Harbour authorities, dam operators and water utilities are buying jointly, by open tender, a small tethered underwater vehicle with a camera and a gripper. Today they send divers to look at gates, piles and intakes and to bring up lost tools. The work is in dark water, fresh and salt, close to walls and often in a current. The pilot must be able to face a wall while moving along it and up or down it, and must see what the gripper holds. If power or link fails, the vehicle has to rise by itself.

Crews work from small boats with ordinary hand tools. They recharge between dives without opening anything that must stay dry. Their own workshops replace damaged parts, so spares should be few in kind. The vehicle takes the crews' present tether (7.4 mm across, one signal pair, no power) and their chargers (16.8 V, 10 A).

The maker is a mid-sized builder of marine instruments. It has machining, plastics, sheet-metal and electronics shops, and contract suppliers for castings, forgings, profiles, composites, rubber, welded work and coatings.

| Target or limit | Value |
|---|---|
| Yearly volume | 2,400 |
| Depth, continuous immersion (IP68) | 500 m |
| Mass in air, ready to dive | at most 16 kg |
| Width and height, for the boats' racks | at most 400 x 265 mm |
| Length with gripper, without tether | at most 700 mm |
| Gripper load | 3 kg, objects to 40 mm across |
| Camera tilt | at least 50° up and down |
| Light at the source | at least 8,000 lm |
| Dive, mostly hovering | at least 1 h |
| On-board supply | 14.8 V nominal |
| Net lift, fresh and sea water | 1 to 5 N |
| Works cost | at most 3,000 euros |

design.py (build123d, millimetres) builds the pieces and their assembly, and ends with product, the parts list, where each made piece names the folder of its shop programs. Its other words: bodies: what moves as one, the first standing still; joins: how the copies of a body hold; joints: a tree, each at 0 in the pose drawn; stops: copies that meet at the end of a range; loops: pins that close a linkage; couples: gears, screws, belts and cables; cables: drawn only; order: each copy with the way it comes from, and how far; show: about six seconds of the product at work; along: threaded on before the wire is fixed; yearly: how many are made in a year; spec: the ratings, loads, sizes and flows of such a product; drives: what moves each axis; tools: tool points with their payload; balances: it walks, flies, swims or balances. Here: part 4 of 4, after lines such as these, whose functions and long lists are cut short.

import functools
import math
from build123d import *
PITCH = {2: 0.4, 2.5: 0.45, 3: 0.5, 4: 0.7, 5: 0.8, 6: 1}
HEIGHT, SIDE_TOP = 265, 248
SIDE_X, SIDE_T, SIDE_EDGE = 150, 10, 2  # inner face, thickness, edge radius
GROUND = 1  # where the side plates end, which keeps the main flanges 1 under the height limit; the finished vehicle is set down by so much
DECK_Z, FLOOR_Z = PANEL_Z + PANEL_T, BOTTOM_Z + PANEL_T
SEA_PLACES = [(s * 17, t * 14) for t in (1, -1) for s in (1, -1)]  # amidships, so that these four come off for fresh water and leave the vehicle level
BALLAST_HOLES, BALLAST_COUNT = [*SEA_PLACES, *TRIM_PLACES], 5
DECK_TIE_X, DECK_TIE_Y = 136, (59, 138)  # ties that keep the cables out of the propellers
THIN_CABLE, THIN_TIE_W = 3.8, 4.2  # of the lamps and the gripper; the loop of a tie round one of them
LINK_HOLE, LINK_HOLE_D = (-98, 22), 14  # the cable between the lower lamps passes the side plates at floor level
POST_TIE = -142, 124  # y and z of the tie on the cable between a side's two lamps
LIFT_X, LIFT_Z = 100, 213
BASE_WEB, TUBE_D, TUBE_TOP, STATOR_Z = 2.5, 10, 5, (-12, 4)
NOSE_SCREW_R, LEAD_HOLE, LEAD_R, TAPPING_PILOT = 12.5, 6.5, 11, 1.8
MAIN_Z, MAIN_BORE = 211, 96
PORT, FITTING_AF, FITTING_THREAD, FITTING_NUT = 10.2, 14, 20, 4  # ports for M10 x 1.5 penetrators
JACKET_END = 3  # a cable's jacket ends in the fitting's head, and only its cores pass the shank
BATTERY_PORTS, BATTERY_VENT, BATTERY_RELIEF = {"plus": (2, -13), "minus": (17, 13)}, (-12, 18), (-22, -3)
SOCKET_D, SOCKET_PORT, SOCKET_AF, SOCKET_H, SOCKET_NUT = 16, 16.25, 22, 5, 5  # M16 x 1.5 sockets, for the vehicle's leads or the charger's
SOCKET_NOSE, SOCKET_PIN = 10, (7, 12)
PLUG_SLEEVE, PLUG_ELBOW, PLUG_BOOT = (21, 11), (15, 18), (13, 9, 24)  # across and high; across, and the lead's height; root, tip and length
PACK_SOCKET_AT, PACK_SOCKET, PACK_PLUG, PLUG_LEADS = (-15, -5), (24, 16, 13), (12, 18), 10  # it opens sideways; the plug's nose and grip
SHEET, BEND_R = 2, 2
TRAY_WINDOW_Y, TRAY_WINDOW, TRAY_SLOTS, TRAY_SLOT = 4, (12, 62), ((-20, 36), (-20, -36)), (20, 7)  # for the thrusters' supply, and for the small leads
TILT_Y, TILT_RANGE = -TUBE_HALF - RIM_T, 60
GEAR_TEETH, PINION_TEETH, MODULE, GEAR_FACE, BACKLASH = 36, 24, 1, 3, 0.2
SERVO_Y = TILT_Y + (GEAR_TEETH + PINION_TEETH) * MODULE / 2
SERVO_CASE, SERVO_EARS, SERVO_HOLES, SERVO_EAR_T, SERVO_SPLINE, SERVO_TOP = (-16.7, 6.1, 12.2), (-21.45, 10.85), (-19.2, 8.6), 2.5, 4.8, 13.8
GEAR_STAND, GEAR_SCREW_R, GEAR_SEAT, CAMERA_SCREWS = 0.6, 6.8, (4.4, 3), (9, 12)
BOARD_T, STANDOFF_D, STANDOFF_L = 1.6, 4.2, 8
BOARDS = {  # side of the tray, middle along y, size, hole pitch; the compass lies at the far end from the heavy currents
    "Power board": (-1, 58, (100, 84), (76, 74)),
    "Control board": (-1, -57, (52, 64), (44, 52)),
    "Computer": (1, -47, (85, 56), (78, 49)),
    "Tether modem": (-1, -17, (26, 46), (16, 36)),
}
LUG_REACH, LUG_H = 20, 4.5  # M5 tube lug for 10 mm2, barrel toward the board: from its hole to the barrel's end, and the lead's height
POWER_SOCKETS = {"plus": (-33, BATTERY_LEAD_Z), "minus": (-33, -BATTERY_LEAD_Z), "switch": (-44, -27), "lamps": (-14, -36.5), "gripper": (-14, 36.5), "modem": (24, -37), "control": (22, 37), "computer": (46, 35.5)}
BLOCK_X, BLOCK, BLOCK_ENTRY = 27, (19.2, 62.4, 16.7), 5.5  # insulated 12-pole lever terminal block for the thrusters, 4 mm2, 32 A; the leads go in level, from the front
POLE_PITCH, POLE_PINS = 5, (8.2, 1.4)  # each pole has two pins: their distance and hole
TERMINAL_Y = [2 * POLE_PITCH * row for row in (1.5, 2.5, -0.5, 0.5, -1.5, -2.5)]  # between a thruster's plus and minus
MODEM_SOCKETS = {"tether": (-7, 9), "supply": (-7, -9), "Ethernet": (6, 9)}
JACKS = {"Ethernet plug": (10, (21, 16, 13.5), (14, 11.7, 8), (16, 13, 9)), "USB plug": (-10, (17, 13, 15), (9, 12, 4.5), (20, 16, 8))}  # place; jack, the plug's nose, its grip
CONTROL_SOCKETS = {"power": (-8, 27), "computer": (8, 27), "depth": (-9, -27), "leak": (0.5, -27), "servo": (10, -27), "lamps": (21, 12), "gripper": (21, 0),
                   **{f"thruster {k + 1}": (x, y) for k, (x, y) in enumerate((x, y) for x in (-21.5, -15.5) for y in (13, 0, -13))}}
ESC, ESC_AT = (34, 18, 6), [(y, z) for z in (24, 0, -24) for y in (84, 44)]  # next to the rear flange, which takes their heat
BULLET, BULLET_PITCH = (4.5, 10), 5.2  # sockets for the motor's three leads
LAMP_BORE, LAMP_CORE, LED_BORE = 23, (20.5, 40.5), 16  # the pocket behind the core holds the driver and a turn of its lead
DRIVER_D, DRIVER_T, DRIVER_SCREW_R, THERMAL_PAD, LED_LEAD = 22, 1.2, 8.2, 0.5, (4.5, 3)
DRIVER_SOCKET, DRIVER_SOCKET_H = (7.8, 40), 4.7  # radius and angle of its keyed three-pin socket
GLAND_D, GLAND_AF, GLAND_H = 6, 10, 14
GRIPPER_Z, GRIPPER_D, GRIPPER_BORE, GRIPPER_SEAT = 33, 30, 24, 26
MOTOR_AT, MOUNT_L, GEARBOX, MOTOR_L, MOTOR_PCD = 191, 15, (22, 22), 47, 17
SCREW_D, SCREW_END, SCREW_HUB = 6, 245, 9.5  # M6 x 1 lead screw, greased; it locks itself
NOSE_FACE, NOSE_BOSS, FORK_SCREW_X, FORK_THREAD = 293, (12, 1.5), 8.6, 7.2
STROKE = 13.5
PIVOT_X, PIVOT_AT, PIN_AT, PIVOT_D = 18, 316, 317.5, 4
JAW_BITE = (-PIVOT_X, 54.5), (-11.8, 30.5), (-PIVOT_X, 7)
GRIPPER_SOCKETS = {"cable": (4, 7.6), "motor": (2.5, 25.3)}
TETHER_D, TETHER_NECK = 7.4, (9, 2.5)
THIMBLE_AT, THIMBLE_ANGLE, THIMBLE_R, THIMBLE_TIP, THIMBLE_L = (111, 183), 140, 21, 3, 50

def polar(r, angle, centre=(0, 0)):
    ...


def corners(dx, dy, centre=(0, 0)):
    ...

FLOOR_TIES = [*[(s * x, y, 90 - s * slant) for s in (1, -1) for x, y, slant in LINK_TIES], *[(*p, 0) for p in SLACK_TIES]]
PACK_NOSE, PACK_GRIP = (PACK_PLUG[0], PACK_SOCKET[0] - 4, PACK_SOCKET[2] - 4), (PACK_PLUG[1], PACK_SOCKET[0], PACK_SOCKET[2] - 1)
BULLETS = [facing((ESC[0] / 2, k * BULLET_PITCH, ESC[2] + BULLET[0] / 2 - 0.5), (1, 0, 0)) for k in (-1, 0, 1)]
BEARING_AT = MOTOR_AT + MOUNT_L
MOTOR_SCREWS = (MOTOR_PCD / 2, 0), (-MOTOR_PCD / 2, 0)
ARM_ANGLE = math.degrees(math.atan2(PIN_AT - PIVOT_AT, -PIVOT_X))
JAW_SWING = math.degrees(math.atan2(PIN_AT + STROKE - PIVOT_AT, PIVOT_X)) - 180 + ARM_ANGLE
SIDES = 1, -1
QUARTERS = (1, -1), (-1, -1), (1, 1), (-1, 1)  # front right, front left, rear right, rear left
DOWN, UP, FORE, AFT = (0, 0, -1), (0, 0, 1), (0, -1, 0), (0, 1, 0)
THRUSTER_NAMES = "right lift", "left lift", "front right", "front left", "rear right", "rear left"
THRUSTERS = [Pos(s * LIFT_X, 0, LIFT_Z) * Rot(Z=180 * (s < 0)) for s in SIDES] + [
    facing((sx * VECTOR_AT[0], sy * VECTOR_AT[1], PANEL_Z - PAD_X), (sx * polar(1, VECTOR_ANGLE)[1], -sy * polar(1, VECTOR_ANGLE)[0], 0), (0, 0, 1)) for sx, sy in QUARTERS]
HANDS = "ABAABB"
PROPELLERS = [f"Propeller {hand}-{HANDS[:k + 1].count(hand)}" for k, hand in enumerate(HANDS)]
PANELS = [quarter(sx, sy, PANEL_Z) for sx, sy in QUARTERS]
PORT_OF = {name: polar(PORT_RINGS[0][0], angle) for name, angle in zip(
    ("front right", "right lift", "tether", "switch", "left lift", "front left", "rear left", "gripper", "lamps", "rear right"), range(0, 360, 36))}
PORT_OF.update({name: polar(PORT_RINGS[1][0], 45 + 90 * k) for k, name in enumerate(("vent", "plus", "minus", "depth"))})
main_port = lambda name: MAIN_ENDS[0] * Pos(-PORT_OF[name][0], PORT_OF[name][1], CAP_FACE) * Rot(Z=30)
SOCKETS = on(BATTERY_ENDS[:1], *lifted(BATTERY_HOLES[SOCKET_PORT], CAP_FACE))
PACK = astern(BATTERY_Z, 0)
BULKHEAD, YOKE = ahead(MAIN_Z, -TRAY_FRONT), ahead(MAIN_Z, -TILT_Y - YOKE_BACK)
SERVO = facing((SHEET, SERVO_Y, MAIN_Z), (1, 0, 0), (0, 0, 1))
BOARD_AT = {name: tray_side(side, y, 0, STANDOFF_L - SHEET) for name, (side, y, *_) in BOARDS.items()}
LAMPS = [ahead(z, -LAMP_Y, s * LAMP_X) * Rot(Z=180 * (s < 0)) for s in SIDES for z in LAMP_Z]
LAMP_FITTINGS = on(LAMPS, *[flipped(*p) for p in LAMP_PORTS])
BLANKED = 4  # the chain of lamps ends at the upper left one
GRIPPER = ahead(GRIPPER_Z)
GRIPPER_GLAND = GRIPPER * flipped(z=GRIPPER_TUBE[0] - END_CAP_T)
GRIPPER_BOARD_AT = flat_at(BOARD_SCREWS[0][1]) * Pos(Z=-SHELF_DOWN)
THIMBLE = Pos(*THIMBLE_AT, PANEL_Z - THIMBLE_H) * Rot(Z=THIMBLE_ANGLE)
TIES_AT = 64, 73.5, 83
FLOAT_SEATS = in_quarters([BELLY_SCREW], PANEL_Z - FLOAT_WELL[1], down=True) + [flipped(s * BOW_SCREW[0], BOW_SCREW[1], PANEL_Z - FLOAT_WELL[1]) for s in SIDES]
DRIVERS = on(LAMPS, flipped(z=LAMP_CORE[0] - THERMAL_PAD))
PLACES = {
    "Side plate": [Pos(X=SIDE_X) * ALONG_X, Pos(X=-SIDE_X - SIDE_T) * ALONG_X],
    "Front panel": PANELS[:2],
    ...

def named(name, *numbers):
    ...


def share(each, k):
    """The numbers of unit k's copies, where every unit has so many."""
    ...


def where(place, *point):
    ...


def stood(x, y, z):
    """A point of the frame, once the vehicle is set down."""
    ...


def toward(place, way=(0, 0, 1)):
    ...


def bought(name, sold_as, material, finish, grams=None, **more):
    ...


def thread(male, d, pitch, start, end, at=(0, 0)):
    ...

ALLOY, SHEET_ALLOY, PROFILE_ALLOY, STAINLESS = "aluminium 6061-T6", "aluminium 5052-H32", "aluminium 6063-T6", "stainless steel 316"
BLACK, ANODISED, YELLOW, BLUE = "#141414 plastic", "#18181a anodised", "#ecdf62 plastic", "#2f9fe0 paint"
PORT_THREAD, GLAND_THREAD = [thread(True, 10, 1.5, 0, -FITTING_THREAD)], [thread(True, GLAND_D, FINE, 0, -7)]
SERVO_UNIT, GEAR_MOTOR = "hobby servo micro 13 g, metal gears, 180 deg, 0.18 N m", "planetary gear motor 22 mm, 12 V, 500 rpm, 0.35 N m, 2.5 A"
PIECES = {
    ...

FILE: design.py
    **bought("Depth sensor", "bulkhead depth and temperature sensor M10 x 1.5, 100 bar, I2C, 3.3 V", ALLOY, ANODISED, 10, threads=PORT_THREAD),
    **bought("Port nut", "penetrator nut M10 x 1.5, 14 across flats", ALLOY, ANODISED, 1, threads=[thread(False, 10, 1.5, 0, FITTING_NUT)]),
    **bought("Gland", "potted cable penetrator M6 x 0.75, 100 bar", ALLOY, "#e8891c paint", 3.2, threads=GLAND_THREAD),
    **bought("Blank", "blanking plug M6 x 0.75, 100 bar", ALLOY, ANODISED, 2.2, threads=GLAND_THREAD),
    **bought("Battery pack", "lithium-ion battery pack 4S6P of high-drain 18650, 14.8 V 18 Ah, 150 A, with protection and balancing board, fuse and thermistor", "cells in heat-shrink sleeve", "#2557a8 plastic", 1280),
    **bought("Battery plug", "keyed two-pole battery plug, 150 A", "pa6 and brass", "#e0b020 plastic", 14),
    **bought("Battery socket", "single-pole underwater bulkhead socket M16 x 1.5, 150 A, 100 bar mated or open, coded for its pole, with 10 mm2 tail", "anodised aluminium, neoprene and copper", ANODISED, 32,
             threads=[thread(True, SOCKET_D, 1.5, 0, -FITTING_THREAD), thread(True, SOCKET_D, 1.5, SOCKET_H, SOCKET_H + SOCKET_NOSE)]),
    **bought("Socket nut", "thin bulkhead nut M16 x 1.5, 22 across flats", ALLOY, ANODISED, 3, threads=[thread(False, SOCKET_D, 1.5, 0, SOCKET_NUT)]),
    **bought("Lead plug", "single-pole underwater elbow plug with locking sleeve, 150 A, 100 bar, coded for its pole, moulded on a 10 mm2 lead", "neoprene, acetal and brass", BLACK, 20,
             threads=[thread(False, SOCKET_D, 1.5, 0, SOCKET_NOSE)]),
    **bought("Ethernet plug", "RJ45 plug with short boot", "PC", "#2f9fe0 plastic", 3),
    **bought("USB plug", "moulded USB-A plug", "PVC and steel", BLACK, 5),
    **bought("Pack pad", "die-cut soft urethane foam ring 89 x 72 x 40", "foam", "dark grey plastic", 4),
    **bought("Computer", "single-board computer 85 x 56 with heat sink, 5 V 2 A", "FR4 and parts", "#1d6b3a plastic", 62),
    **bought("Tether modem", "two-wire Ethernet tether modem module, 7 to 28 V 3 W", "FR4 and parts", "#1c3f8f plastic", 16),
    **bought("Speed controller", "reversing brushless speed controller, 7 to 26 V 30 A, with 2.5 mm2 supply leads and 3.5 mm bullet sockets", "FR4 and parts in heat-shrink sleeve", "#2a66c0 plastic", 16),
    **bought("Leak probe", "self-adhesive leak sensor probe, 3.3 V", "FR4 and sponge", "#d8b24a plastic", 1),
    **bought("Servo case", SERVO_UNIT, "pa6, glass-filled", BLACK, 12.7),
    **bought("Servo output", SERVO_UNIT, "brass", "brass", 0.7, threads=[thread(False, 2, PITCH[2], SERVO_TOP, SERVO_TOP - 4.6)]),
    **bought("Camera", "1080p USB camera module with 2.8 to 12 mm zoom and autofocus, 5 V 2 W", "FR4, plastic and glass", BLACK, 48,
             threads=[thread(False, 2, PITCH[2], 0, 5, p) for p in corners(2 * CAMERA_SCREWS[0], 2 * CAMERA_SCREWS[1])]),
    **bought("Tilt pivot", "shoulder screw 4 x 8, M3", STAINLESS, "stainless steel", 1.4, threads=[thread(True, 3, PITCH[3], -8, -12)]),
    **bought("Jaw pivot", "shoulder screw 4 x 16, M3", STAINLESS, "stainless steel", 2.2, threads=[thread(True, 3, PITCH[3], -16, -20)]),
    **bought("Thumb screw", "knurled thumb screw M4 x 16, with collar, head 16 x 9.5", STAINLESS, "stainless steel", 9, threads=[thread(True, 4, PITCH[4], 0, -16)]),
    **bought("Thermal pad", "die-cut thermal gap pad 22 x 0.5", "silicone", "#8aa0c8 plastic", 0.5),
    **bought("Main LED", "LED on a 16 mm copper core, 12 V 2.1 A, 25 W, 3500 lm", "copper", "#f2e6a0 plastic", 3),
    **bought("Work LED", "LED on a 16 mm copper core, 6 V 2.1 A, 12 W, 1500 lm", "copper", "#f2e6a0 plastic", 3),
    **bought("Lens", "wide-angle glass LED lens 23 mm with flange and hollow back", "glass", "clear", 5),
    **bought("Rod bush", "plain bush 8 x 10 x 10, PPS for use under water, 0.1% water uptake", "filled pps with solid lubricant", "dark grey plastic", 0.5),
    **bought("Wiper", "rod wiper 8 x 12 x 3, polyurethane 90 Shore A", "TPU", "#2a66c0 plastic", 0.2),
    **bought("Buffer", "buffer washer 8.2 x 11 x 3, polyurethane 95 Shore A", "TPU", "black rubber", 0.2),
    **bought("Gear motor", GEAR_MOTOR, "steel and zinc", "steel", 145, threads=[thread(False, 2.5, PITCH[2.5], 0, -4, p) for p in MOTOR_SCREWS]),
    **bought("Gear motor shaft", GEAR_MOTOR, "steel C45", "steel", 2),
}


# ---------------------------------------------------------------- order of assembly
def put(name, *numbers, way=(0, 0, 1), travel=40, **more):
    """Steps that bring those copies in from 'way', which is given in the piece's own axes."""
    steps = {}
    for copy in named(name, *numbers):
        steps.setdefault(tuple(toward(PLACES[name][int(copy.rpartition("-")[2]) - 1], way)), []).append(copy)
    return [{"put": some, "from": list(along), "travel": travel, **more} for along, some in steps.items()]


def group(name, steps, along, travel=100):
    return [{"group": name, "steps": steps}, {"put": [f"@{name}"], "from": list(along), "travel": travel}]


def slid_on(name, lift=2.2):
    """Nuts that come in from the front, and then onto their screws."""
    return [{"put": [copy], "path": [[lift * v for v in toward(place)], [0, -50, 0]]} for copy, place in zip(named(name), PLACES[name])]


def stretched(name, *numbers):
    return [{"put": named(name, *numbers), "in_place": "opened"}]


def thruster_steps(k):
    n, name, jet = k + 1, THRUSTER_NAMES[k], toward(THRUSTERS[k])
    return [*put("Motor base", n), *put("Stator", n), *put("Bush", *share(2, k)),
            *group(f"{name} rotor", [*put("Bell", n), *put("Shaft", n, travel=60), *put("Shaft clip", n, way=(1, 0, 0)), *put("Magnet ring", n, way=DOWN, travel=60)], jet, 60),
            *put("Collar", n, way=DOWN), *put("Set screw", n),
            {"put": [PROPELLERS[k]], "from": jet, "travel": 50}, *put("Propeller screw", *share(2, k)),
            *group(f"{name} duct", [*put("Nozzle", n), *put("Insert", *share(4, k))], jet, 60),
            *put("Arm screw", *share(4, k)), *put("Nose cone", n), *put("Nose screw", *share(2, k))]


def lamp_steps(k):
    """The LED's leads are soldered to the driver first, and to the LED from the front."""
    n = k + 1
    return [*put("Lamp body", n), *put("Thermal pad", n), *put("Lamp driver", n), *put("Driver screw", *share(2, k)),
            *put(("Main LED", "Work LED")[k % 2], k // 2 + 1), *put("Lens ring", n), *put("Lens", n), *put("Bezel", n),
            *put("Lamp screw", *share(4, 2 * k)), *put("Lamp bracket", n, way=(-1, 0, 0)), *put("Bracket screw", n)]


def lamp_cap_steps(k):
    """The caps hang on the lamps' cables: each is plugged to its driver and closed on the vehicle."""
    n, glands = k + 1, [copy for copy, place in enumerate(PLACES["Gland"], 1) if any(place is p for p in LAMP_FITTINGS[2 * k:2 * k + 2])]
    cap = [*put("Lamp cap", n), *stretched("Lamp cap ring", n), *put("Gland ring", *share(2, k)), *put("Gland", *glands), *put("Blank") * (k == BLANKED // 2)]
    return [*group(f"lamp cap {n}", cap, AFT, 40), *put("Lamp screw", *share(4, 2 * k + 1))]


def side_steps(k):
    lamps = [step for j in (2 * k, 2 * k + 1) for step in group(f"lamp {j + 1}", lamp_steps(j), (SIDES[k], 0, 0), 50)]
    return [*put("Side plate", k + 1), *lamps, *put("Washer", *[len(FLOAT_SEATS) + n for n in share(4, k)]), *put("Lamp bolt", *share(4, k))]


def flange_steps(size, n, *flange):
    return [*put(*flange), *put("Plug key", n + 2 * (size == "Battery"), travel=20), *stretched(f"{size} radial ring", *share(2, n - 1)), *put(f"{size} face ring", n)]


def panel_steps(k):
    thimble = [*put("Thimble half", 1, way=DOWN), *put("Thimble half", 2), *put("Thimble screw", travel=50), *put("Lock nut", 5, 6)]
    return [*put(("Front panel", "Rear panel")[k // 2], k % 2 + 1), {"put": named("Slot nut", *share(2, k)), "from": toward(PANELS[k]), "travel": 20}, *thimble * (k == 2),
            *group(f"{THRUSTER_NAMES[k + 2]} thruster", thruster_steps(k + 2), DOWN), *put("Thruster screw", *share(4, k + 2)),
            {"put": named("Deck tie", *share(2, k)), "in_place": "threaded"}]  # they are drawn tight later, when the cables are laid


GRIPPER_STEPS = [
    *put("Gripper nose"), *put("Mount pin", way=DOWN), *stretched("Rod ring"), *stretched("Gripper ring", 1, 2), *put("Rod bush"),
    *group("fork", [*put("Fork"), *put("Wiper", way=DOWN)], FORE, 30), *put("Fork screw"),
    *group("nut", [*put("Drive nut"), *put("Buffer", 1)], AFT, 70), *put("Rod", travel=80), *put("Key pin"),
    *group("screw", [*put("Lead screw"), {"put": ["Bearing inner ring-1", "Bearing outer ring-1"], "from": FORE, "travel": 50}, *put("Bearing nut")], AFT, 50),
    *group("gripper motor", [{"put": ["Gear motor-1", "Gear motor shaft-1"]}, *put("Motor mount"), *put("Motor screw")], AFT, 30), *put("Set screw", 7),
    *put("Gripper tube", way=DOWN, travel=190), *put("Closing screw", 1, 2), *put("Gripper clamp", way=DOWN, travel=140),
    *group("gripper end", [*put("Gripper cap"), *stretched("Gripper ring", 3), *put("Gland ring", 9), *put("Gland", 8), *put("Gripper board"), *put("Driver screw", 9, 10)], AFT, 60),
    *put("Closing screw", 3, 4), *group("clevis", [*put("Clevis"), *put("Buffer", 2, way=DOWN)], FORE, 40), *put("Clevis dowel"),
    *put("Jaw", way=(1, 0, 0), travel=50), *put("Jaw pivot")]
BATTERY_STEPS = [  # the pack is charged where it lies, through the two sockets, with the vent out; to change it, the rear end is laid aside on its slack leads
    *put("Battery tube"),
    *group("battery front", [*flange_steps("Battery", 2, "Battery flange", 2), *put("Battery front cap"), *put("Cap screw", *share(6, 3))], FORE, 50),
    *group("pack", [*put("Battery pack"), *put("Battery plug"), *put("Pack pad")], AFT, 280),
    *group("battery rear", [*flange_steps("Battery", 1, "Battery flange", 1), *group("battery ports", [
        *put("Battery rear cap"), *put("Port ring", 15, 16), *put("Vent", 2), *put("Relief valve"), *put("Port nut", 15, 16),
        *put("Socket ring"), *put("Battery socket"), *put("Socket nut")], AFT, 60),
        *put("Cap screw", *share(6, 2))], AFT, 50),
    *put("Retaining screw")]
MAIN_STEPS = [
    *flange_steps("Main", 1, "Main flange"),
    *group("main ports", [*put("Main cap"), *put("Port ring", *share(14, 0)), *put("Penetrator", *share(10, 0)), *put("Tether penetrator"), *put("Switch"), *put("Vent", 1),
                          *put("Depth sensor"), *put("Port nut", *share(14, 0))], AFT, 60),
    *put("Cap screw", *share(6, 0)),
    *group("tray", [*put("Tray"), *put("Standoff", way=DOWN), *put("Clinch nut", travel=8), *put("Speed controller"), *put("Leak probe"), *[step for name in BOARDS for step in put(name)], *put("Board screw"),
                    *[step for name in JACKS for step in put(name, travel=18)]], FORE, 30),
    *put("Tray screw", travel=8), *put("Bulkhead"), *put("Bulkhead screw"),
    *group("servo", [{"put": ["Servo case-1", "Servo output-1"]}, *put("Tilt pinion"), *put("Camera screw", 5)], FORE, 70), *put("Servo screw"), *slid_on("Servo nut"),
    *group("camera", [*put("Camera yoke"), *put("Tilt gear"), *put("Gear screw"), *put("Camera", travel=60), *put("Camera screw", 1, 2, 3, 4)], FORE, 50),
    *put("Tilt pivot"), *slid_on("Pivot nut"),
    *put("Main tube", travel=330),
    *group("dome end", [*flange_steps("Main", 2, "Dome flange"), *put("Dome"), *put("Dome ring", travel=50), *put("Cap screw", *share(6, 1))], FORE, 80)]
LOWER_DECK = [
    *put("Bottom panel"), {"put": named("Slot nut", 9, 10, 11, 12), "from": DOWN, "travel": 20},
    *put("Saddle", way=AFT), *put("Saddle screw"), *put("Saddle pin"),
    *group("gripper", GRIPPER_STEPS, FORE, 160), *put("Clamp bolt"), *put("Thumb screw"),
    *group("battery housing", BATTERY_STEPS, UP),
    *[step for n in (1, 2) for step in group(f"strap {n}", [*put("Strap", n), *put("Strap liner", n, way=DOWN, travel=150)], UP, 150)],
    *put("Strap screw"), *put("Lock nut", 1, 2, 3, 4)]
UPPER_DECK = [
    *group("main housing", MAIN_STEPS, UP), *put("Cradle", way=DOWN), *put("Housing screw"),
    *[step for k, (sx, sy) in enumerate(QUARTERS) for step in group(f"{THRUSTER_NAMES[k + 2]} panel", panel_steps(k), (sx, 0, 0))],
    *put("Cradle screw"), *put("Float A"), *put("Float B"), *put("Fairing A", travel=90), *put("Fairing B", travel=90), *put("Fairing screw"),
    *put("Belly float", way=DOWN, travel=130), *put("Bow float", way=DOWN, travel=130), *put("Washer", *share(len(FLOAT_SEATS), 0), travel=100), *put("Float screw", travel=130)]
ORDER = [
    *group("upper deck", UPPER_DECK, UP),
    *group("left side", side_steps(1), (-1, 0, 0)), *put("Frame screw", 7, 8, 9, 10),
    *group("lower deck", LOWER_DECK, DOWN, 170), *put("Frame screw", 11, 12),
    *group("right side", side_steps(0), (1, 0, 0)), *put("Frame screw", *share(6, 0)),
    *[step for k in (0, 1) for step in group(f"{THRUSTER_NAMES[k]} thruster", thruster_steps(k), UP, 120)], *put("Thruster screw", *share(8, 0)),
    *[step for k in (0, 1, 3, 2) for step in lamp_cap_steps(k)],
    {"put": named("Cable tie"), "in_place": "tied"}, {"put": named("Floor tie") + named("Post tie"), "in_place": "threaded"},
    *[{"put": [copy], "path": [[math.copysign(LIFT_X, x) - x, 0, 0], [0, 0, -60]]} for copy, (x, y) in zip(named("Ballast"), SEA_PLACES)],
    *put("Ballast", BALLAST_COUNT, way=AFT, travel=60), *put("Ballast screw"), *put("Lead plug")]


# ---------------------------------------------------------------- cables
def cable(d, finish, *points, body="frame"):
    """A smooth run through the points; the first lies on that body."""
    points = [Vector(*p) - (0, 0, GROUND) for p in points]
    steps = [(b - a).normalized() for a, b in zip(points, points[1:])]
    ways = [steps[0], *((a + b).normalized() for a, b in zip(steps, steps[1:])), steps[-1]]
    return {"d": d, "finish": finish, "through": [[body if k == 0 else "frame", [round(v, 1) for v in p], [round(v, 3) for v in way]] for k, (p, way) in enumerate(zip(points, ways))]}


def through(place, *heights):
    return [where(place, 0, 0, z) for z in heights]


def into(port):
    return through(main_port(port), 14, 8, JACKET_END)


def cores(place, length=FITTING_THREAD, at=(0, 0)):
    """From the jacket's end, through a fitting's shank."""
    return [where(place, *at, z) for z in (JACKET_END, -length, -length - 2)]


def behind(port, at=(0, 0)):
    return cores(main_port(port), at=at)


def plug(board, point, height):
    """The last two points of a lead that ends in an upright plug of that height."""
    return [where(BOARD_AT[board], *point, BOARD_T + height + rise) for rise in (1.5, 0)]


def level(point, height, way):
    """The last two points of a lead that lies along the power board, in a lug, a terminal or a level plug."""
    return [where(BOARD_AT["Power board"], point[0] + way * run, point[1], BOARD_T + height) for run in (3, 0)]


def sided(s, *points):
    return [(s * x, y, z) for x, y, z in points]


def in_tube(*points):
    return [(x, y, MAIN_Z + z) for x, y, z in points]


def lamp_gland(k):
    return through(LAMP_FITTINGS[k], GLAND_H + 3, GLAND_H, JACKET_END)


RUBBER, RED, GREY = "black rubber", "red plastic", "grey plastic"
tied = lambda dx, z, *ys: [(DECK_TIE_X + dx, y + dy, z) for y in ys for dy in (-3, 3)]
UNDER_DECK = {"lift": [(114, 4, 153), (122, 18, 148), (131, 34, 157), (138, 47, 169), *tied(2.8, 173, *DECK_TIE_Y), (141, 160, 168)],
              "front": [(61, -161, 143), (66, -177, 156), (83, -184, 168), (101, -176, 172.5), (116, -163, 173), (128, -152, 173), *tied(-2.8, 173, *[-y for y in DECK_TIE_Y[::-1]], *DECK_TIE_Y), (133, 158, 166)],
              "rear": [(64, 160, 141), (68, 178, 144), (86, 184, 145)]}
ARCHES = {"right lift": [(141, 180, 157), (129, 204, 156), (112, 222, 156), (88, 232, 156), (63, 232, 157), (42, 222, 170), (28, 208, 200), (24.3, 190, 223)],
          "front right": [(134, 174, 153), (123, 201, 149), (106, 219, 149), (84, 227, 149), (62, 227, 150), (42, 217, 162), (32, 201, 189), (30, 184, 207)],
          "rear right": [(106, 187, 143), (116, 203, 141), (104, 221, 141), (80, 229, 141), (56, 226, 143), (36, 213, 155), (26, 197, 177), (24.3, 180, 191)],
          "left lift": [(-136, 178, 164), (-120, 200, 168), (-105, 221, 180), (-82, 233, 195), (-56, 231, 211), (-34, 212, 224), (-25, 188, 228.6)],
          "front left": [(-129, 174, 160), (-113, 200, 160), (-92, 217, 172), (-65, 224, 190), (-42, 216, 204), (-31, 192, 211)],
          "rear left": [(-103, 186, 146), (-108, 202, 149), (-86, 219, 160), (-56, 224, 176), (-33, 207, 189), (-25, 184, 193.4)]}


def thruster_cables(k):
    """The outer cable; inside, three 1.5 mm2 phases, two 2.5 mm2 supply leads and the pulse lead."""
    name, frame, esc = THRUSTER_NAMES[k], THRUSTERS[k], PLACES["Speed controller"][k]
    s, (y, z), (port_x, port_z), row = math.copysign(1, frame.position.X), ESC_AT[k], PORT_OF[name], TERMINAL_Y[k]
    run = UNDER_DECK["lift" if k < 2 else name.split()[0]]
    leads = [cable(5.6, RUBBER, *[where(frame, LEAD_R, 0, h) for h in (STATOR_Z[0], -24, -46)], *sided(s, *run), *ARCHES[name], *into(name))]
    for j, bullet in zip((-1, 0, 1), BULLETS):
        near_port, lane = (2 * port_z + z) / 3 + 2.2 * j, z + BULLET_PITCH * j
        way = [((port_x + 10) / 2, 115, (port_z + lane) / 2)] if s > 0 else [(port_x + 5, 118, near_port), (-4, 112, near_port), (12, 108, lane - 2.6), (20, 97, lane - 2.6), (19, 82, lane), (13, 70, lane)]
        leads.append(cable(2.1, BLUE, *behind(name, polar(1.25, 120 * j)), *in_tube(*way), *through(esc * bullet, 3, 0)))
    for j, colour in ((1, RED), (-1, RUBBER)):
        lane, pad = row + POLE_PITCH / 2 * j, z + BULLET_PITCH / 2 * j
        turn = [(-3.1 + dx, 13.5 + dy, lane) for dx, dy in (polar(10, a) for a in (180, 225, 270, 315, 360))]
        way = [(9.5, 22, lane), (14.4, 34, lane), (15, 54, pad), (13, 68, pad)] if s > 0 else [(9.6, 27, lane)]
        leads.append(cable(3, colour, *level((BLOCK_X + POLE_PINS[0] / 2, lane), BLOCK_ENTRY, 1)[::-1], *in_tube(*turn, *way, (10, y - 6, pad), (SHEET + ESC[2], y - 1, pad))))
    up, (socket_x, socket_z) = 1 if k in (0, 1, 3) else -1, CONTROL_SOCKETS[f"thruster {k + 1}"]
    slot, lane = TRAY_SLOTS[0][0] - 7 + 1.4 * (k // 2), up * (35 + 1.4 * (k // 2))
    return [*leads, cable(1.2, GREY, *plug("Control board", (socket_x, socket_z), 8)[::-1], *in_tube(
        (-23, -55 - socket_x, socket_z + up * 5), (-22, -32, up * 25), (-11, slot, up * 35), (-1, slot, up * 36), (6, slot + 5, lane), (8, 5, lane), (14, y - 20, (lane + z) / 2), (13, y - 6, z), (SHEET + ESC[2], y, z)))]


def coil(r, start, end, low, high):
    """Points of a turn of slack about z, from one angle to another."""
    steps = round(abs(end - start) / 45)
    return [(*polar(r, start + (end - start) * k / steps), low + (high - low) * k / steps) for k in range(steps + 1)]


def battery_leads(name, colour, outside, loop, offset):
    """10 mm2: from the pack's plug round a loop of slack to a socket in the cap; from the plug in that socket through the main cap to a lug on the power board."""
    k, (x, y) = list(BATTERY_PORTS).index(name), POWER_SOCKETS[name]
    tail = [where(PLACES["Battery plug"][0], offset, 0, PACK_GRIP[0] + z) for z in (0, 1)]
    boot = [where(PLACES["Lead plug"][k], 0, PLUG_BOOT[2] + up, PLUG_ELBOW[1]) for up in (4, 0)]
    return [cable(5.4, colour, *tail, *[where(PACK, *p) for p in loop], *through(SOCKETS[k], -FITTING_THREAD - 1, -FITTING_THREAD)),
            cable(6.5, RUBBER, *into(name)[::-1], *outside, *boot),
            cable(5.4, colour, *behind(name)[:2], *through(main_port(name), -FITTING_THREAD - 0.5), *level((x - LUG_REACH + 2, y), LUG_H, -1), level((x, y), LUG_H, -1)[1])]


def lamp_leads(k):
    """The cores of a lamp's cables are spliced behind the cap to one flat lead with a keyed plug; its turn of slack lets the cap come 50 off."""
    lamp, turn = LAMPS[k], coil(9.6, 205, 10, 10.6, 10.6)
    socket = [where(DRIVERS[k], *polar(*DRIVER_SOCKET), DRIVER_T + DRIVER_SOCKET_H + z) for z in (0.3, 0)]
    ways = (0, 2.5, 10.6), (-0.8, -3, 10.6), (-4.6, -5.6, 10.6), turn[0]
    return [cable(1.1, GREY, *cores(LAMP_FITTINGS[2 * k + 1], 7)[:2], *[where(lamp, *p) for p in ((-3.8, -6.4, 10.4), *turn, (8, -2.6, 11.2))], *socket),
            *[cable(1.1, GREY, *cores(LAMP_FITTINGS[2 * k], 7)[:2], *[where(lamp, *p) for p in ways])] * (2 * k != BLANKED)]


def on_floor(k, way=1):
    """Through one of the floor's ties."""
    x, y, angle = FLOOR_TIES[k]
    return [(*polar(way * run, angle + 90, (x, y)), FLOOR_Z + THIN_CABLE / 2) for run in (-3, 3)]


def tether():
    grow = TETHER_D / 2 + 0.05
    big, tip = THIMBLE_R + grow, polar(THIMBLE_TIP + grow, 69, (THIMBLE_L, 0))
    leg = [(TIES_AT[2] + 4, TETHER_D / 2), (TIES_AT[0], TETHER_D / 2), tip, *(polar(big, a) for a in (69, 106, 143))]
    loop = [where(THIMBLE, x, y, 0) for x, y in (*leg, (-big, 0), *((x, -y) for x, y in leg[::-1]))]
    slack = (7, 178, 239.5), (-3, 194, 239), (-25, 210.5, 238), (-50, 229, 234), (-66, 252, 228), (-57.5, 271, 222), (-34, 276.5, 212), (-5, 269, 197), (20, 253, 179)
    return cable(TETHER_D, "#f4cf5a plastic", *through(main_port("tether"), JACKET_END, 17), *slack, *loop, (36, 254, 171), (27, 272, 175), (21, 290, 182))


LAMP_LINK = [(178.5, -116, 20), (171, -102, 20), (SIDE_X + SIDE_T / 2, LINK_HOLE[0], 19), (140, -99.5, 17.4), *on_floor(0), (94, -124, 17), *on_floor(1),
             (47, -154, 23), (36, -158, 39), (20, -158.5, 51)]  # along the floor and over the gripper's clamp, far below the propellers
GRIPPER_SLACK = [*on_floor(4, -1), *[(*polar(15, a, (-15, 98)), 17) for a in range(180, 361, 45)], *on_floor(5),
                 *[(*polar(15, a, (15, 119)), 17) for a in range(180, -1, -45)], *on_floor(6, -1), (25, 90, 21), (8, 68, 30), (0, 44, GRIPPER_Z)]  # untied, it lets the lower deck come off
MOTOR_SLACK = (1, 20, 14.5), (1, 10, 14.5), (3, 4, 13.5), (7, 5, 11.5), (8.5, 11, 10), (8.5, 20, 7.5)  # so that the plug comes out of the tube with the cap
LAMP_DROP = [(176, -120, 210), (169, -113, 190), (164, -126, 158), *[(SIDE_X + SIDE_T + THIN_CABLE / 2, POST_TIE[0], POST_TIE[1] + z) for z in (3, -3)],
             (164, -130, 90), (171, -116, 60), (177, -119, 39)]

# Supply: a 14.8 V pack of 150 A feeds the power board through two 150 A sockets and two 10 mm2 leads; the sealed switch works its cut-off transistors.
#   With the leads unplugged, the same sockets take the charger (16.8 V, 10 A).
#   The controller reads the common shunt and holds the sum to 130 A, which carries all six thrusters at their rating and all the rest.
#   14.8 V, fused at 30 A each: through a 32 A terminal block, six 30 A speed controllers, and from each a three-core cable to its thruster (19 A rated, 27 A peak; no brake, no encoder).
#   14.8 V, each on a fuse of its own: the chain of four lamp drivers (5.5 A, fuse 10 A), the gripper's driver (limited to 2.7 A, fuse 3 A) and the tether modem (0.2 A, fuse 1 A).
#   5 V 3 A from the power board's converter: computer, camera (USB), tilt servo and control board.
#   3.3 V on the control board: controller, attitude and heading sensor, depth sensor, leak probe and current sense.
#   The control board sends 3.3 V pulses to thrusters, servo and gripper and 500 Hz dimming to the lamps, and stops them when the tether's link is lost.
# Potted leads pass their ports and nuts with crimped contacts only; the plugs' housings are pushed on inside.
CABLES = [
    tether(),
    *[lead for k in range(6) for lead in thruster_cables(k)],
    *battery_leads("plus", RED, [(-8.8, 183, 212), (-8.5, 192, 190), (-6, 187, 160), (-3, 176, 133)],
                   [(-14.5, 25, 82), *coil(30.5, 90, -315, 83.5, 104.5), (30.5, 4, 106.5), (25, -11, 110), (10, -16, 115.5)], -PLUG_LEADS / 2),
    *battery_leads("minus", RUBBER, [(-8.8, 177.5, 196), (-10, 184, 180), (-14.5, 178, 158)],
                   [(-7.5, 22, 85), *coil(29, 75, -195, 93, 103), (-20, 20, 106), (-5, 22, 110), (10, 17, 116.5)], PLUG_LEADS / 2),
    cable(THIN_CABLE, RUBBER, *into("lamps")[::-1], (13, 171, 181), (24, 178, 174), (35, 194, 159), (48, 214, 140), (80, 222, 134), (112, 214, 135), (131, 190, 143), (138, 162, 155),
          *tied(0, 168.4, *DECK_TIE_Y)[::-1], (140, 44, 163.5), (143, 20, 164), (140, -30, 167), *tied(0, 168.4, -DECK_TIE_Y[0])[::-1],
          (141, -77, 163), (155, -86, 160), (167, -93, 173), (171, -103, 202), (177, -119, 223), *lamp_gland(0)),
    cable(THIN_CABLE, RUBBER, *lamp_gland(1)[::-1], *LAMP_DROP, *lamp_gland(2)),
    cable(THIN_CABLE, RUBBER, *lamp_gland(3)[::-1], *LAMP_LINK, (0, -158.5, 54), *sided(-1, *LAMP_LINK[::-1]), *lamp_gland(6)),
    cable(THIN_CABLE, RUBBER, *lamp_gland(7)[::-1], *sided(-1, *LAMP_DROP[:1:-1], (167, -111, 190), (173, -111, 212), (178, -122, 225)), *lamp_gland(5)),
    *[lead for k in range(len(LAMPS)) for lead in lamp_leads(k)],
    *[cable(1.2, colour, *[where(lamp, LED_LEAD[0], y, z) for z in (LAMP_CORE[0] - 2, LAMP_CORE[1] + BOARD_T)]) for lamp in LAMPS for colour, y in ((RED, 0.7), (RUBBER, -0.7))],
    cable(THIN_CABLE, RUBBER, *into("gripper")[::-1], (-15, 173, 178), (-25, 176, 162), (-30, 174, 130), (-30, 170, 70), (-30, 166, 35), (-30, 157, 21), *GRIPPER_SLACK,
          *through(GRIPPER_GLAND, GLAND_H + 6, GLAND_H, JACKET_END)),
    cable(3, GREY, *cores(GRIPPER_GLAND, 12), where(GRIPPER_BOARD_AT, 1.5, -1, BOARD_T + 5), where(GRIPPER_BOARD_AT, *GRIPPER_SOCKETS["cable"], BOARD_T + 7)),

    *[cable(1.2, colour, *[where(GRIPPER_BOARD_AT, GRIPPER_SOCKETS["motor"][0] + 1.25 * s, GRIPPER_SOCKETS["motor"][1], BOARD_T + z) for z in (7, 9.5)],
            *[where(GRIPPER_BOARD_AT, *p) for p in sided(s, *MOTOR_SLACK)],
            where(GRIPPER, -s * 7, 0, MOTOR_AT - GEARBOX[1] - MOTOR_L - 4)) for s, colour in ((1, RED), (-1, RUBBER))],
    cable(2, GREY, *behind("tether"), *in_tube((2, 117, 28), (-16, 109, 26), (-31, 92, 20), (-34, 40, 14), (-30, 2, 9), (-24, -8, 9)), *plug("Tether modem", MODEM_SOCKETS["tether"], 8)),
    *[cable(1.2, colour, *behind("switch", (s, 0))[1:], *in_tube((-18 + s, 115, 20), (-27 + s, 110, 0), (-27 + s, 105, -19), (-23, 102 + s, -26)), *plug("Power board", (POWER_SOCKETS["switch"][0] - s, POWER_SOCKETS["switch"][1]), 8))
      for colour, s in ((RED, 1), (RUBBER, -1))],
    cable(1.6, GREY, *behind("depth")[1:], *in_tube((4, 119, -13), (-18, 112, -20), (-32, 92, -22), (-32, 0, -24), (-28, -36, -26), (-23, -46, -27)), *plug("Control board", CONTROL_SOCKETS["depth"], 8)),
    cable(2.6, RED, *behind("lamps"), *in_tube((4, 118, -28.5), (-6, 113, -31), (-12, 103, -35.5), (-12.1, 90, -36.5)), *level((POWER_SOCKETS["lamps"][0] - 5, POWER_SOCKETS["lamps"][1]), 4.5, -1)),
    cable(2.2, RED, *behind("gripper"), *in_tube((-17, 116, -23), (-30, 109, -6), (-30, 107, 14), (-19, 102, 31), (-12.1, 90, 36.5)), *level((POWER_SOCKETS["gripper"][0] - 5, POWER_SOCKETS["gripper"][1]), 4.5, -1)),
    *[cable(1.2, GREY, *behind(name, (1.9, 0)), *in_tube((x, 117, -25), (-28, 106, z - 6), (-36, 80, z), (-35, -30, z), (-29, -66, CONTROL_SOCKETS[name][1]), (-22, -76, CONTROL_SOCKETS[name][1])),
            *plug("Control board", CONTROL_SOCKETS[name], 8)) for name, x, z in (("lamps", 0, -8), ("gripper", -14, -12))],
    cable(1.2, GREY, where(PLACES["Leak probe"][0], -7, 0, 1.5), *in_tube((4, 38, -41), (6, 0, -40), (6, -12, -39), (0, -17, -38), (-10, -21, -36), (-22, -40, -32), (-23, -54, -28)), *plug("Control board", CONTROL_SOCKETS["leak"], 8)),
    cable(1.2, RED, *plug("Power board", POWER_SOCKETS["modem"], 8)[::-1], *in_tube((-22, 29, -34), (-24, 10, -26), (-24, -6, -13)), *plug("Tether modem", MODEM_SOCKETS["supply"], 8)),
    cable(2, RED, *plug("Power board", POWER_SOCKETS["computer"], 8)[::-1], *in_tube((-22.5, 7, 35), (-20, -4, 35.5), (-9, -13, 36), (3, -14, 36), (16, -16, 33), (28, -24, 16), (29, -33, -8), (22, -38, -22)), *plug("Computer", (8, -24), 3)),
    cable(1.6, GREY, *plug("Power board", POWER_SOCKETS["control"], 8)[::-1], *in_tube((-22, 33.5, 36), (-25, 26, 34), (-26, 10, 33), (-27, -32, 30), (-23, -46, 27)), *plug("Control board", CONTROL_SOCKETS["power"], 8)),
    cable(1.6, GREY, *plug("Control board", CONTROL_SOCKETS["computer"], 8)[::-1], *in_tube((-23, -60, 30), (-20, -42, 36), (-11, -24, 38), (0, -21, 38), (14, -23, 36), (25, -32, 29), (25, -42, 25)), *plug("Computer", (2, 24), 8.5)),
    cable(2.4, BLUE, *plug("Tether modem", MODEM_SOCKETS["Ethernet"], 8)[::-1], *in_tube((-24, -22, 15), (-22, -20, 27), (-11, -18, 34), (3, -17, 34), (17, -10, 32), (27, 4, 28), (29, 17, 24), (25, 24, 17), (19, 21, 11.5)),
          *through(PLACES["Ethernet plug"][0], JACKS["Ethernet plug"][3][0] + 2, JACKS["Ethernet plug"][3][0])),
    cable(1.6, GREY, *plug("Control board", CONTROL_SOCKETS["servo"], 8)[::-1], *in_tube((-23, -70, -22), (-25, -80, -4), (-19, -90, 14), (-12, -98, 19), (-10, -107, 17), (-10, SERVO_Y, SERVO_CASE[1]))),
    cable(2, RUBBER, where(YOKE, 0, 0, SHEET + 3), *in_tube((0, -129, 1), (1, -124.5, 10), (5, -119, 19), (11, -108, 21), (13, -98, 21), (21, -88, 17), (33, -60, 4), (36, 0, -8), (33, 19, -10), (25, 25.5, -10), (18.5, 21.5, -10)),
          *through(PLACES["USB plug"][0], JACKS["USB plug"][3][0] + 1, JACKS["USB plug"][3][0]), body="camera"),
]

SPIN = {f"{name} propeller": 720 * (1 if hand == "A" else -1) for name, hand in zip(THRUSTER_NAMES, HANDS)}
spun = lambda times: {joint: angle * times for joint, angle in SPIN.items()}
JAWS = {"right jaw": 1, "left jaw": -1}

product = {
    "name": "Six-thruster inspection ROV with gripper",
    "yearly": 2400,
    "pieces": PIECES,
    "bodies": {
        "frame": ["Bottom panel-1"],
        **{f"{name} rotor": [PROPELLERS[k], *[f"{piece}-{k + 1}" for piece in ("Bell", "Shaft", "Shaft clip", "Magnet ring", "Collar", "Set screw")], *named("Propeller screw", *share(2, k))]
           for k, name in enumerate(THRUSTER_NAMES)},
        "camera": ["Camera yoke-1", "Camera-1", "Tilt gear-1", *named("Gear screw"), *named("Tilt pivot"), *named("Pivot nut"), *named("Camera screw", 1, 2, 3, 4)],
        "servo output": ["Servo output-1", "Tilt pinion-1", "Camera screw-5"],
        "lead screw": ["Lead screw-1", "Gear motor shaft-1", "Set screw-7", "Bearing inner ring-1", "Bearing nut-1"],
        "piston": ["Rod-1", "Drive nut-1", "Key pin-1", "Clevis-1", *named("Clevis dowel"), *named("Buffer"), "Jaw pivot-3"],
        "right jaw": ["Jaw-1"],
        "left jaw": ["Jaw-2"],
    },
    "joins": [
        *[[f"{a}-{n}", f"{b}-{k + 1}", how] for k in range(6) for a, each, b, how in (
            ("Bush", 2, "Motor base", "press"), ("Stator", 1, "Motor base", "glue"), ("Insert", 4, "Nozzle", "press"), ("Shaft", 1, "Bell", "press"), ("Magnet ring", 1, "Bell", "glue")) for n in share(each, k)],  # the inserts are melted in
        *[[copy, "Tray-1", "press"] for copy in (*named("Standoff"), *named("Clinch nut"))],
        *[[copy, "Tray-1", "glue"] for copy in (*named("Speed controller"), "Leak probe-1")],
        *[[f"Strap liner-{n}", f"Strap-{n}", "glue"] for n in (1, 2)],
        *[[copy, "Battery pack-1", "glue"] for copy in named("Pack pad")],
        *[[copy, panel, "press"] for copy, panel in zip(named("Slot nut"), [*sorted(2 * [*named("Front panel"), *named("Rear panel")]), *4 * ["Bottom panel-1"]])],
        ["Battery plug-1", "Battery pack-1", "press"], *[[f"{name}-1", "Computer-1", "press"] for name in JACKS],  # plugs grip by their contacts, drawn plain
        *[[f"{name}-{n}", f"Lamp body-{2 * n - 1 + k}", "glue"] for k, name in enumerate(("Main LED", "Work LED")) for n in (1, 2)],
        *[[copy, panel, "tie"] for k, panel in enumerate((*named("Front panel"), *named("Rear panel"))) for copy in named("Deck tie", *share(2, k))],
        *[[copy, "Bottom panel-1", "tie"] for copy in named("Floor tie")], *[[f"Post tie-{n}", f"Side plate-{n}", "tie"] for n in (1, 2)],
        ["Rod bush-1", "Gripper nose-1", "press"], ["Buffer-1", "Drive nut-1", "glue"], ["Buffer-2", "Clevis-1", "glue"],
        ["Tilt pinion-1", "Servo output-1", "press"],  # a spline, drawn round, with a screw on its end
        ["Key pin-1", "Drive nut-1", "press"], ["Key pin-1", "Rod-1", "press"], *[[copy, "Clevis-1", "press"] for copy in named("Clevis dowel")],  # the pins grip by their grooves' ridges, drawn plain
        ["Mount pin-1", "Gripper nose-1", "press"], *[[f"Saddle pin-{n}", f"Saddle-{n}", "press"] for n in (1, 2)],
        *[[copy, flange, "press"] for copy, flange in zip(named("Plug key"), ("Main flange-1", "Dome flange-1", *named("Battery flange")))],
        ["Gripper clamp-1", "Gripper tube-1", "clamp"],
    ],
    "joints": [
        *[{"name": f"{name} propeller", "type": "hinge", "on": "frame", "moves": f"{name} rotor", "at": stood(*where(t, 0, 0, 0)), "axis": toward(t)} for name, t in zip(THRUSTER_NAMES, THRUSTERS)],
        {"name": "camera tilt", "type": "hinge", "on": "frame", "moves": "camera", "at": stood(0, TILT_Y, MAIN_Z), "axis": [1, 0, 0], "range": [-TILT_RANGE, TILT_RANGE]},
        {"name": "tilt servo", "type": "hinge", "on": "frame", "moves": "servo output", "at": stood(*where(SERVO, 0, 0, 0)), "axis": [1, 0, 0]},
        {"name": "grip", "type": "slide", "on": "frame", "moves": "piston", "at": stood(0, -NOSE_FACE, GRIPPER_Z), "axis": FORE, "range": [0, STROKE]},
        {"name": "lead screw", "type": "hinge", "on": "frame", "moves": "lead screw", "at": stood(0, -BEARING_AT, GRIPPER_Z), "axis": FORE},
        *[{"name": name, "type": "hinge", "on": "frame", "moves": name, "at": stood(s * PIVOT_X, -PIVOT_AT, GRIPPER_Z), "axis": [0, 0, s], "range": [0, math.ceil(10 * JAW_SWING) / 10]} for name, s in JAWS.items()],
    ],
    "loops": [{"between": [name, "piston"], "type": "slot", "at": stood(0, -PIN_AT, GRIPPER_Z), "axis": UP, "along": toward(place, (*polar(1, ARM_ANGLE), 0))} for name, place in zip(JAWS, PLACES["Jaw"])],
    "couples": [{"follows": "tilt servo", "drive": "camera tilt", "ratio": -GEAR_TEETH / PINION_TEETH, "between": ["Tilt pinion-1", "Tilt gear-1"]},
                {"follows": "lead screw", "drive": "grip", "ratio": -360 / PITCH[SCREW_D], "between": ["Lead screw-1", "Drive nut-1"]}],
    "stops": [{"joint": "grip", "at": 0, "between": ["Buffer-2", "Fork-1"]}, {"joint": "grip", "at": STROKE, "between": ["Buffer-1", "Gripper nose-1"]}],
    "drives": [
        *[{"joint": f"{name} propeller", "by": [f"Stator-{k + 1}", f"Magnet ring-{k + 1}"], "rated": 0.45, "peak": 0.65, "speed": 4200 * 6} for k, name in enumerate(THRUSTER_NAMES)],
        {"joint": "camera tilt", "by": ["Servo case-1", "Servo output-1"], "rated": 0.08, "peak": 0.24, "speed": 330},
        {"joint": "grip", "by": ["Gear motor-1", "Gear motor shaft-1"], "rated": 320, "peak": 500, "speed": 8.3},  # the driver stops at 1.8 A (390 N) and has 2.7 A to back off; at 500 m the sea presses the rod in with 250 N, and it opens the jaws with that much less
    ],
    # The payload is the gripper's rating along its rod, on things to 48 across: the vehicle hangs nose down under such a load, and is hauled in by its tether.
    "tools": [{"on": "Jaw-1", "at": stood(0, -PIVOT_AT - JAW_BITE[1][1], GRIPPER_Z), "payload_kg": 3}],
    "balances": True,
    "cables": CABLES,
    "order": ORDER,
    "show": [{"move": {**spun(1), "camera tilt": -TILT_RANGE}, "seconds": 1.2, "steady": True},
             {"move": {**spun(2), "camera tilt": TILT_RANGE, "grip": STROKE}, "seconds": 1.6, "steady": True},
             {"light": True, "seconds": 0.4},
             {"move": {**spun(3), "camera tilt": 30}, "seconds": 1.2, "steady": True},
             {"move": {**spun(4), "camera tilt": 0, "grip": 0}, "seconds": 1.6, "steady": True}],
    "spec": {"grams": 16000, "size": [400, None, HEIGHT], "volts": 14.8, "ip": 68},
}
